**Background**

Laboratories mix samples in 96-well PCR plates on a small orbital shaker. These plates have thin conical wells and often no firm base, so they cannot stand on the shaker's table. We need an insert that carries one plate, or loose 0.2 ml tubes and strips, in a holder that stays on the shaker.

**Goals**

- Carry 12 × 8 wells at 9 mm pitch, with the outer centres within 0.3 mm of 99 × 63 mm.
- Accept wells 5.8 to 6.0 mm across at the shoulder, with a 17° included cone over the last 11 mm. Loose tubes are 21 mm long.
- Seat a plate by hand with no more than 30 N.
- Keep a filled 40 g plate seated at 1,300 rpm on a 4.5 mm diameter orbit. At the shaker's top speed of 3,000 rpm, neither plate nor insert may come loose.
- Stay in the holder while a plate is pulled out, yet lift out without tools.
- Rinse through, with room for a 3 mm swab at every well.
- Unskirted plates come first; skirted ones are welcome.

**Constraints**

- The holder has a flat floor, 117 × 80.5 mm between upright tabs. Each long side has two tabs 22 mm wide at 60 mm centres; each short side has two 13.5 mm wide at 39 mm centres. Their lips reach 1.8 mm inwards. The lip undersides start 5.5 mm above the floor and rise inwards at 45°.
- Height above the floor: 30 mm at most. Mass: 40 g at most.
- Use at 5 to 40 °C; cleaning with water, mild detergent and 70% ethanol.
- 2,000 a year, as a cheap accessory that is replaced when contaminated.
- The maker is a small press-moulding shop. It can pay for one mould, and has no labour for gluing or fitting pieces together.

## Design

## What the orbit and the hand ask for

The orbit's radius is 2.25 mm. At 1,300 rpm the acceleration is 136² × 0.00225 = 42 m/s²; at 3,000 rpm it is 314² × 0.00225 = 222 m/s². A 40 g plate therefore pushes sideways with 1.7 N in normal use and 8.9 N at top speed. For plate and insert together I take 100 g, which gives 22 N at top speed.

The hand sets the other limit. Thirty newtons over 96 wells is 0.31 N a well, so each socket must grip very lightly.

## Decisions

**1. One soft block, with no clamp.** A rigid rack with holes that clear a 6.0 mm well leaves a 5.8 mm well at least 0.2 mm loose, so it needs a clamp or cover to stop rattling. That means more pieces and fitting labour. A soft block grips both well sizes by its own spring. Solid rubber would also grip, but this block has a volume of 206 cm³, and at about 1.1 g/cm³ it would weigh 227 g against the 40 g limit. Foam at 0.15 g/cm³ gives 206 × 0.15 = 31 g.

**2. A soft grade of closed-cell foam.** I choose cross-linked EVA/EPDM, ASTM D1056 2A2, with 45 kPa at 25% squeeze as moulded. That is a modulus of 0.045 / 0.25 = 0.18 MPa. Closed cells keep spills out of the body. Firmness is a requirement on the supplier: the seating force is estimated at 24 N and rises with the modulus, so a 1 MPa grade would need 24 × 1 / 0.18 = 133 N.

**3. Square pockets for round wells.** A round hole of the same width would squeeze the well all the way round and take more force. A square one touches it on four lines and leaves the corners open. The mouth is 5.9 mm square with 1 mm corners, which leaves 9 − 5.9 = 3.1 mm of web between pockets.

**4. A throat that grips and a cone that stops.**
- A lead-in 0.5 mm deep narrows the mouth to a 5.5 mm throat. This presses each wall back 0.25 mm on a 6.0 mm well and 0.15 mm on a 5.8 mm one. The throat's tolerance is still 0.2 mm either way in the model and must come down to 0.1 mm: at 0.2 mm under size a plate would take 34 N to seat, and at 30 N it would sit a few tenths of a millimetre high.
- The throat runs to 4 mm deep with 1° of draft.
- From there to 8.4 mm the walls follow the well's own 17° cone. A 6.0 mm well settles with its tip about 12.9 mm in and its shoulder still in the throat. A loose tube stands 21 − 12.9 = 8 mm proud.

**5. A drain under every well.** A blind pocket would hold spilled sample. A round hole runs from the seat through the flat underside, 4 mm across at the top and 3.35 mm at the bottom, so a 3 mm swab passes.

**6. A height of 27 mm.** A 21 mm tube pushed in to its full length still ends 6 mm above the holder's floor. The height stays within the 30 mm limit.

**7. A base band under the lips.** A plain-sided block would have the lips pressing 1.8 mm into its outer walls, which would pinch the edge wells. Glue would stop it coming out for cleaning. Instead, eight recesses 1.8 mm deep take the lips, and each ends on a ledge 5.5 mm above the underside. The band below squeezes past the lips and springs back under them.
- The recesses are 23 mm and 14.5 mm wide, which leaves 0.5 mm each side of a tab.
- The top face keeps at least 3.2 mm of flat between a recess and the nearest pocket, about the same as the webs.
- A 0.5 mm bead crosses the foot of each recess, 1 mm above the ledge.

**8. Widest at the ledges.** The block measures 117 × 80.5 mm at ledge height and tapers 1° up and down from there, so the mould can part at that line. The upright corners have a 7 mm radius and the bottom edge 2 mm.

## Pressing 96 pockets at once

Die cutting gives straight walls, so the ledges would need glued layers and the seats could not be conical. Milling would leave larger corner radii deep in the pockets and take machine time on 96 pockets a piece. At 2,000 a year, one heated mould makes the whole shape in a single pressing.

1. Cut a 32 g blank from a 30 mm slab of 0.12 g/cm³ foam that is already blown, cross-linked and aged. Pierce 96 pilot holes.
2. Press it at 150 °C in a three-plate mould and cool it there. The 265 cm³ blank goes into a room of about 218 cm³, so it fills the detail.
3. Draw the pins with the mould shut. They stand on their own plate and slide through the core, which strips the foam off them.
4. Open the mould, lift out the insert, trim the flash and let it settle.

This asks for 1° of draft, webs of about 3 mm and recesses open at the top. The beads are the only undercut. With 2% shrinkage the long-side recess floors move in by 38.45 × 0.02 = 0.77 mm, which clears them.

The shop buys only the foam slab.

## From mould to shaker

1. Blow the pockets clean and try the grid with a reference plate.
2. Press the insert straight down into the holder until it meets the floor.
3. Press the sealed plate in from above.

## Check against the brief

| Target | Verdict |
|---|---|
| 12 × 8 wells, 99 × 63 mm within 0.3 mm | Drawn exactly; to be tested. An error of 0.5% in the shrinkage moves the long span by 0.5 mm, so a trial pressing comes before the pin plate is bored |
| Wells of 5.8 to 6.0 mm | Met on nominal sizes: 0.15 to 0.25 mm of squeeze a side at the throat's top |
| Seat with 30 N at most | Missed at the present tolerance: 24 × 0.7 / 0.5 = 34 N with the throat 0.2 mm under size. Estimated 24 N on nominal sizes, and 24 × 0.6 / 0.5 = 29 N at 0.1 mm under size. Trial pressings must show that the shop can hold 0.1 mm and that 6.0 mm wells then seat within 30 N, since slightly firmer foam would use up the last newton. Sorting may add cost |
| Plate seated at 1,300 rpm | To be tested; the side load is 1.7 N |
| Nothing loose at 3,000 rpm | Missed: the block shifts in the holder. Slim wells might lift at the present throat tolerance and would be barely held at the closer one, which is to be tested; see below |
| Stays in holder, lifts out without tools | To be tested. Estimated 29 N to pull the insert out against 18 N for the plate |
| Rinses through, 3 mm swab | Met: 3.35 mm at the narrowest. A spill also runs through to the holder's floor, which must be wiped |
| Skirted plates | Partly met: the skirt must be at least 117 × 80.5 mm inside and must also clear the holder's tabs, whose height is not given |
| Fits the holder's floor | Met on nominal sizes: 117 × 80.5 mm at the widest |
| Height 30 mm, mass 40 g | Met: 27 mm, 31 g |
| 5 to 40 °C | To be tested for firmness at 5 °C. This foam shrinks only above about 70 °C, which also rules out autoclaving |
| Water, detergent, ethanol | To be tested |
| Cheap | Not costed |

The model still lacks a firmer seat in the holder and the closer throat tolerance. Weak spots, all still open:

- **Slim wells at top speed.** Taking the plate's centre of mass as 6 mm above the grip, the tilting moment is 8.9 × 6 = 53 N·mm. Shared over the wells by their distance from the centre line, it lifts an outer well with 53 × 31.5 / 40,824 = 0.04 N, and a corner well with about 0.05 N when the push runs diagonally. A 6.0 mm well holds with 18 / 96 = 0.19 N. A 5.8 mm well in a throat 0.2 mm over size, which the model now allows, would hold with only about 0.03 N and might lift. At 0.1 mm over size, the most that the closer tolerance would allow, the squeeze across it is 0.2 mm and the hold about 0.06 N, barely enough with an assumed centre of mass, so the trial at 3,000 rpm must include a plate with slim wells.
- **Bearing on the tabs.** If the two tabs of a short side take all 22 N on the 3.5 mm of band above its rounded edge, the pressure is 22 / (2 × 13.5 × 3.5) = 0.23 MPa. That is well above the foam's 45 kPa at 25% squeeze, so the block will shift at top speed. At 1,300 rpm the same 100 g gives 4.2 N and 0.04 MPa, close to that 45 kPa. To come down to 45 kPa at 3,000 rpm, the block needs 22 / 0.045 = 490 mm² of bearing, against 95 mm² now. How to find that area without pinching the edge wells, and with the block still lifting out by hand, has to be worked out before release. A trial at 3,000 rpm must show that it stays under the lips.
- **Lone tubes.** Their walls bow into the empty pockets beside them, and the hold is estimated at only 0.14 N. Pushing the tube in to 16 mm raises it to about 0.5 N.
- **Pulling at one end.** This frees the insert below 29 N, so the user should steady the foam by its sides when taking a plate out. The brief wants it to stay in by itself, so the firmer seat must be worked out for this pull too.
- **Beads.** They overlap the lips by up to about 0.4 mm. The foam gives there, but the fit must be tried in the holder.

design.py (build123d, millimetres) builds the pieces and their assembly, and ends with product, the parts list, where each made piece names the folder of its shop programs. Its other words: bodies: what moves as one, the first standing still; order: each copy with the way it comes from, and how far; part_of: the larger machine; carries: the load of its use; yearly: how many are made in a year; spec: the ratings, loads, sizes and flows of such a product.

FILE: design.py
"""Foam insert that carries a 96-well PCR plate on an orbital shaker."""
from math import atan, degrees

from build123d import *


# Block, sized where it is widest: at the ledges, where the mould parts
LENGTH, WIDTH, HEIGHT = 117, 80.5, 27
CORNER_R = 7
LEDGE_Z = 5.5
TOP_EDGE_R = 0.4
BASE_EDGE_R = 2
DRAFT = 1  # on all upright walls

# Recesses, two a side
LONG_RECESS_W, LONG_RECESS_SPACING = 23, 60
SHORT_RECESS_W, SHORT_RECESS_SPACING = 14.5, 39
RECESS_DEPTH = 1.8
RECESS_EDGE_R = 0.8
BEAD_R = 0.5  # alike in all eight recesses
BEAD_GAP = 1  # between bead and ledge

# Pockets: the ANSI/SLAS 4 grid of 96 wells, each a seat for a 0.2 ml PCR tube
COLUMNS, ROWS, PITCH = 12, 8, 9
MOUTH = 5.9  # square, in the top face
POCKET_R = 1
LEAD_IN = 0.5  # deep, from the mouth to the throat
THROAT = 5.5  # +-0.2: 0.5 tight on a tube's 6.0 shoulder, 0.3 on a slim 5.8 well
THROAT_DEPTH = 4  # a seated tube is 12.9 in and stands 8 proud
SEAT_ANGLE = 17  # included, the cone of a 0.2 ml tube
SEAT_DEPTH = 8.4
DRAIN_D = 4  # from the seat out through the flat underside, for rinsing


def pocket_room():
    """The room of one pocket, upside down, with its mouth at z = 0."""
    with BuildPart() as pocket:
        # Lead-in, throat and seat
        with BuildSketch():
            RectangleRounded(MOUTH, MOUTH, POCKET_R)
        extrude(amount=LEAD_IN, taper=degrees(atan((MOUTH - THROAT) / 2 / LEAD_IN)))
        extrude(pocket.faces().sort_by(Axis.Z)[-1], amount=THROAT_DEPTH - LEAD_IN, taper=DRAFT)
        extrude(pocket.faces().sort_by(Axis.Z)[-1], amount=SEAT_DEPTH - THROAT_DEPTH, taper=SEAT_ANGLE / 2)

        # Drain
        with BuildSketch(Plane.XY.offset(SEAT_DEPTH)):
            Circle(DRAIN_D / 2)
        extrude(amount=HEIGHT - SEAT_DEPTH, taper=DRAFT)
    return pocket.part


def plain_block():
    """The insert's outside, without its pockets."""
    parting = Plane.XY.offset(LEDGE_Z)
    with BuildPart() as block:
        # Base band
        with BuildSketch(parting.reverse()):
            RectangleRounded(LENGTH, WIDTH, CORNER_R)
        extrude(amount=LEDGE_Z, taper=DRAFT)
        fillet(block.edges().group_by(Axis.Z)[0], BASE_EDGE_R)

        # Body with its recesses
        with BuildSketch(parting) as body:
            RectangleRounded(LENGTH, WIDTH, CORNER_R)
            with GridLocations(LONG_RECESS_SPACING, WIDTH, 2, 2):
                Rectangle(LONG_RECESS_W, 2 * RECESS_DEPTH, mode=Mode.SUBTRACT)
            with GridLocations(LENGTH, SHORT_RECESS_SPACING, 2, 2):
                Rectangle(2 * RECESS_DEPTH, SHORT_RECESS_W, mode=Mode.SUBTRACT)
            long_sides = body.vertices().group_by(lambda v: abs(v.Y))[-1].sort_by(Axis.X)
            short_sides = body.vertices().group_by(lambda v: abs(v.X))[-1].sort_by(Axis.Y)
            fillet(long_sides[2:-2] + short_sides[2:-2], RECESS_EDGE_R)
        extrude(amount=HEIGHT - LEDGE_Z, taper=DRAFT)
        fillet(block.edges().group_by(Axis.Z)[-1], TOP_EDGE_R)

        # A bead across the foot of each recess
        with Locations((0, 0, LEDGE_Z + BEAD_GAP + BEAD_R)):
            with GridLocations(LONG_RECESS_SPACING, WIDTH - 2 * RECESS_DEPTH, 2, 2):
                Cylinder(BEAD_R, LONG_RECESS_W + 2 * BEAD_R, rotation=(0, 90, 0))
            with GridLocations(LENGTH - 2 * RECESS_DEPTH, SHORT_RECESS_SPACING, 2, 2):
                Cylinder(BEAD_R, SHORT_RECESS_W + 2 * BEAD_R, rotation=(90, 0, 0))
    return block.part


def make_insert():
    block, pocket = plain_block(), pocket_room()
    with BuildPart() as insert:
        add(block)
        with Locations((0, 0, HEIGHT)), GridLocations(PITCH, PITCH, COLUMNS, ROWS):
            add(pocket, rotation=(180, 0, 0), mode=Mode.SUBTRACT)
    return insert.part


if __name__ == "__main__":
    assembly = Compound(children=[
        Location((0, 0, 0)) * make_insert(),  # Insert-1
    ])

TOP = [0, 0, HEIGHT]
LONG_SIDE = [0, -WIDTH / 2, HEIGHT / 2]
WELL_A1 = [-(COLUMNS - 1) * PITCH / 2, (ROWS - 1) * PITCH / 2, HEIGHT]

product = {
    "name": "Foam insert for a 96-well PCR plate",
    "yearly": 2000,
    "part_of": "orbital shaker with its maker's own holder for this insert",
    # The grade is soft cross-linked closed-cell EVA/EPDM sponge of 0.15 g/cm3, ASTM D1056 2A2,
    # 45 kPa at 25% squeeze as moulded (0.18 MPa)
    "pieces": {"Insert": {"folder": "insert", "material": "foam", "finish": "#6c6a74 foam"}},
    "bodies": {"insert": ["Insert-1"]},
    "order": [{"put": ["Insert-1"]}],
    "carries": [{"on": ["Insert-1"], "newtons": 30}],  # a hand seats the plate
    "spec": {
        "size": [LENGTH, WIDTH, HEIGHT],
        "grams": 31,
        # The pockets are square and squeeze the tube on four lines; the standard hole is round
        "mates": [["Insert-1", "pitch 9"], ["Insert-1", "tube 0.2 hole"]],
        "meets": ["water", "ethanol"],
        "range_c": [5, 40],
        "rpm": 1300,  # orbits of 4.5 mm in the shaker's safe mode; nothing spins
        # 100 g on the 4.5 mm orbit at the shaker's top speed, 3,000 rpm
        "loads": [{"on": "Insert-1", "newtons": 22, "way": [0, 1, 0], "at": TOP}],
        # Foam of 0.18 MPa, friction 0.4
        "acts": [
            # The base band squeezes past eight lips that cover the ledges, sloped 20 degrees in and 45 out
            {"act": "insert into holder", "mate": "shaker's holder", "grip": "Insert-1", "at": LONG_SIDE,
             "by": ["lips of the holder"],
             "curve": [[0, 0], [5, 11], [6, 5], [8.5, 5], [10, 0], [10.5, 15]], "source": "worked"},
            # The plate is held by its 96 wells, not in a nest; a skirt must clear the block's 117 x 80.5
            {"act": "plate in nest", "mate": "96-well PCR plate", "at": TOP, "hold": "Insert-1", "by": ["Insert-1"],
             "curve": [[0, 0], [9.8, 0], [11, 6], [12, 15], [12.9, 24]], "source": "worked"},
            {"act": "plate out of nest", "mate": "96-well PCR plate", "at": TOP, "hold": "Insert-1", "by": ["Insert-1"],
             "curve": [[0, 0], [0.3, 18], [0.9, 11], [1.9, 3], [3.1, 0.4], [20, 0.4]], "source": "worked"},
            {"act": "tube into hole", "mate": "tube 0.2", "at": WELL_A1, "hold": "Insert-1", "by": ["Insert-1"],
             "curve": [[0, 0], [9.8, 0], [11, 0.04], [12.9, 0.12], [13.4, 0.2]], "source": "worked"},
            {"act": "tube from hole", "mate": "tube 0.2", "at": WELL_A1, "hold": "Insert-1", "by": ["Insert-1"],
             "curve": [[0, 0], [0.2, 0.14], [0.5, 0.09], [2.4, 0.02], [3.6, 0], [13.4, 0]], "source": "worked"},
            {"act": "insert out of holder", "mate": "shaker's holder", "grip": "Insert-1", "at": LONG_SIDE,
             "by": ["lips of the holder"],
             "curve": [[0, 0], [5, 29], [6, 5], [9, 5], [14, 0.3], [30, 0.3]], "source": "worked"},
            # Free of the holder, on its way to be rinsed
            {"act": "lift", "grip": "Insert-1", "at": LONG_SIDE, "by": ["weight"],
             "curve": [[0, 0], [1, 0.3], [30, 0.3]], "source": "worked"},
        ],
    },
}
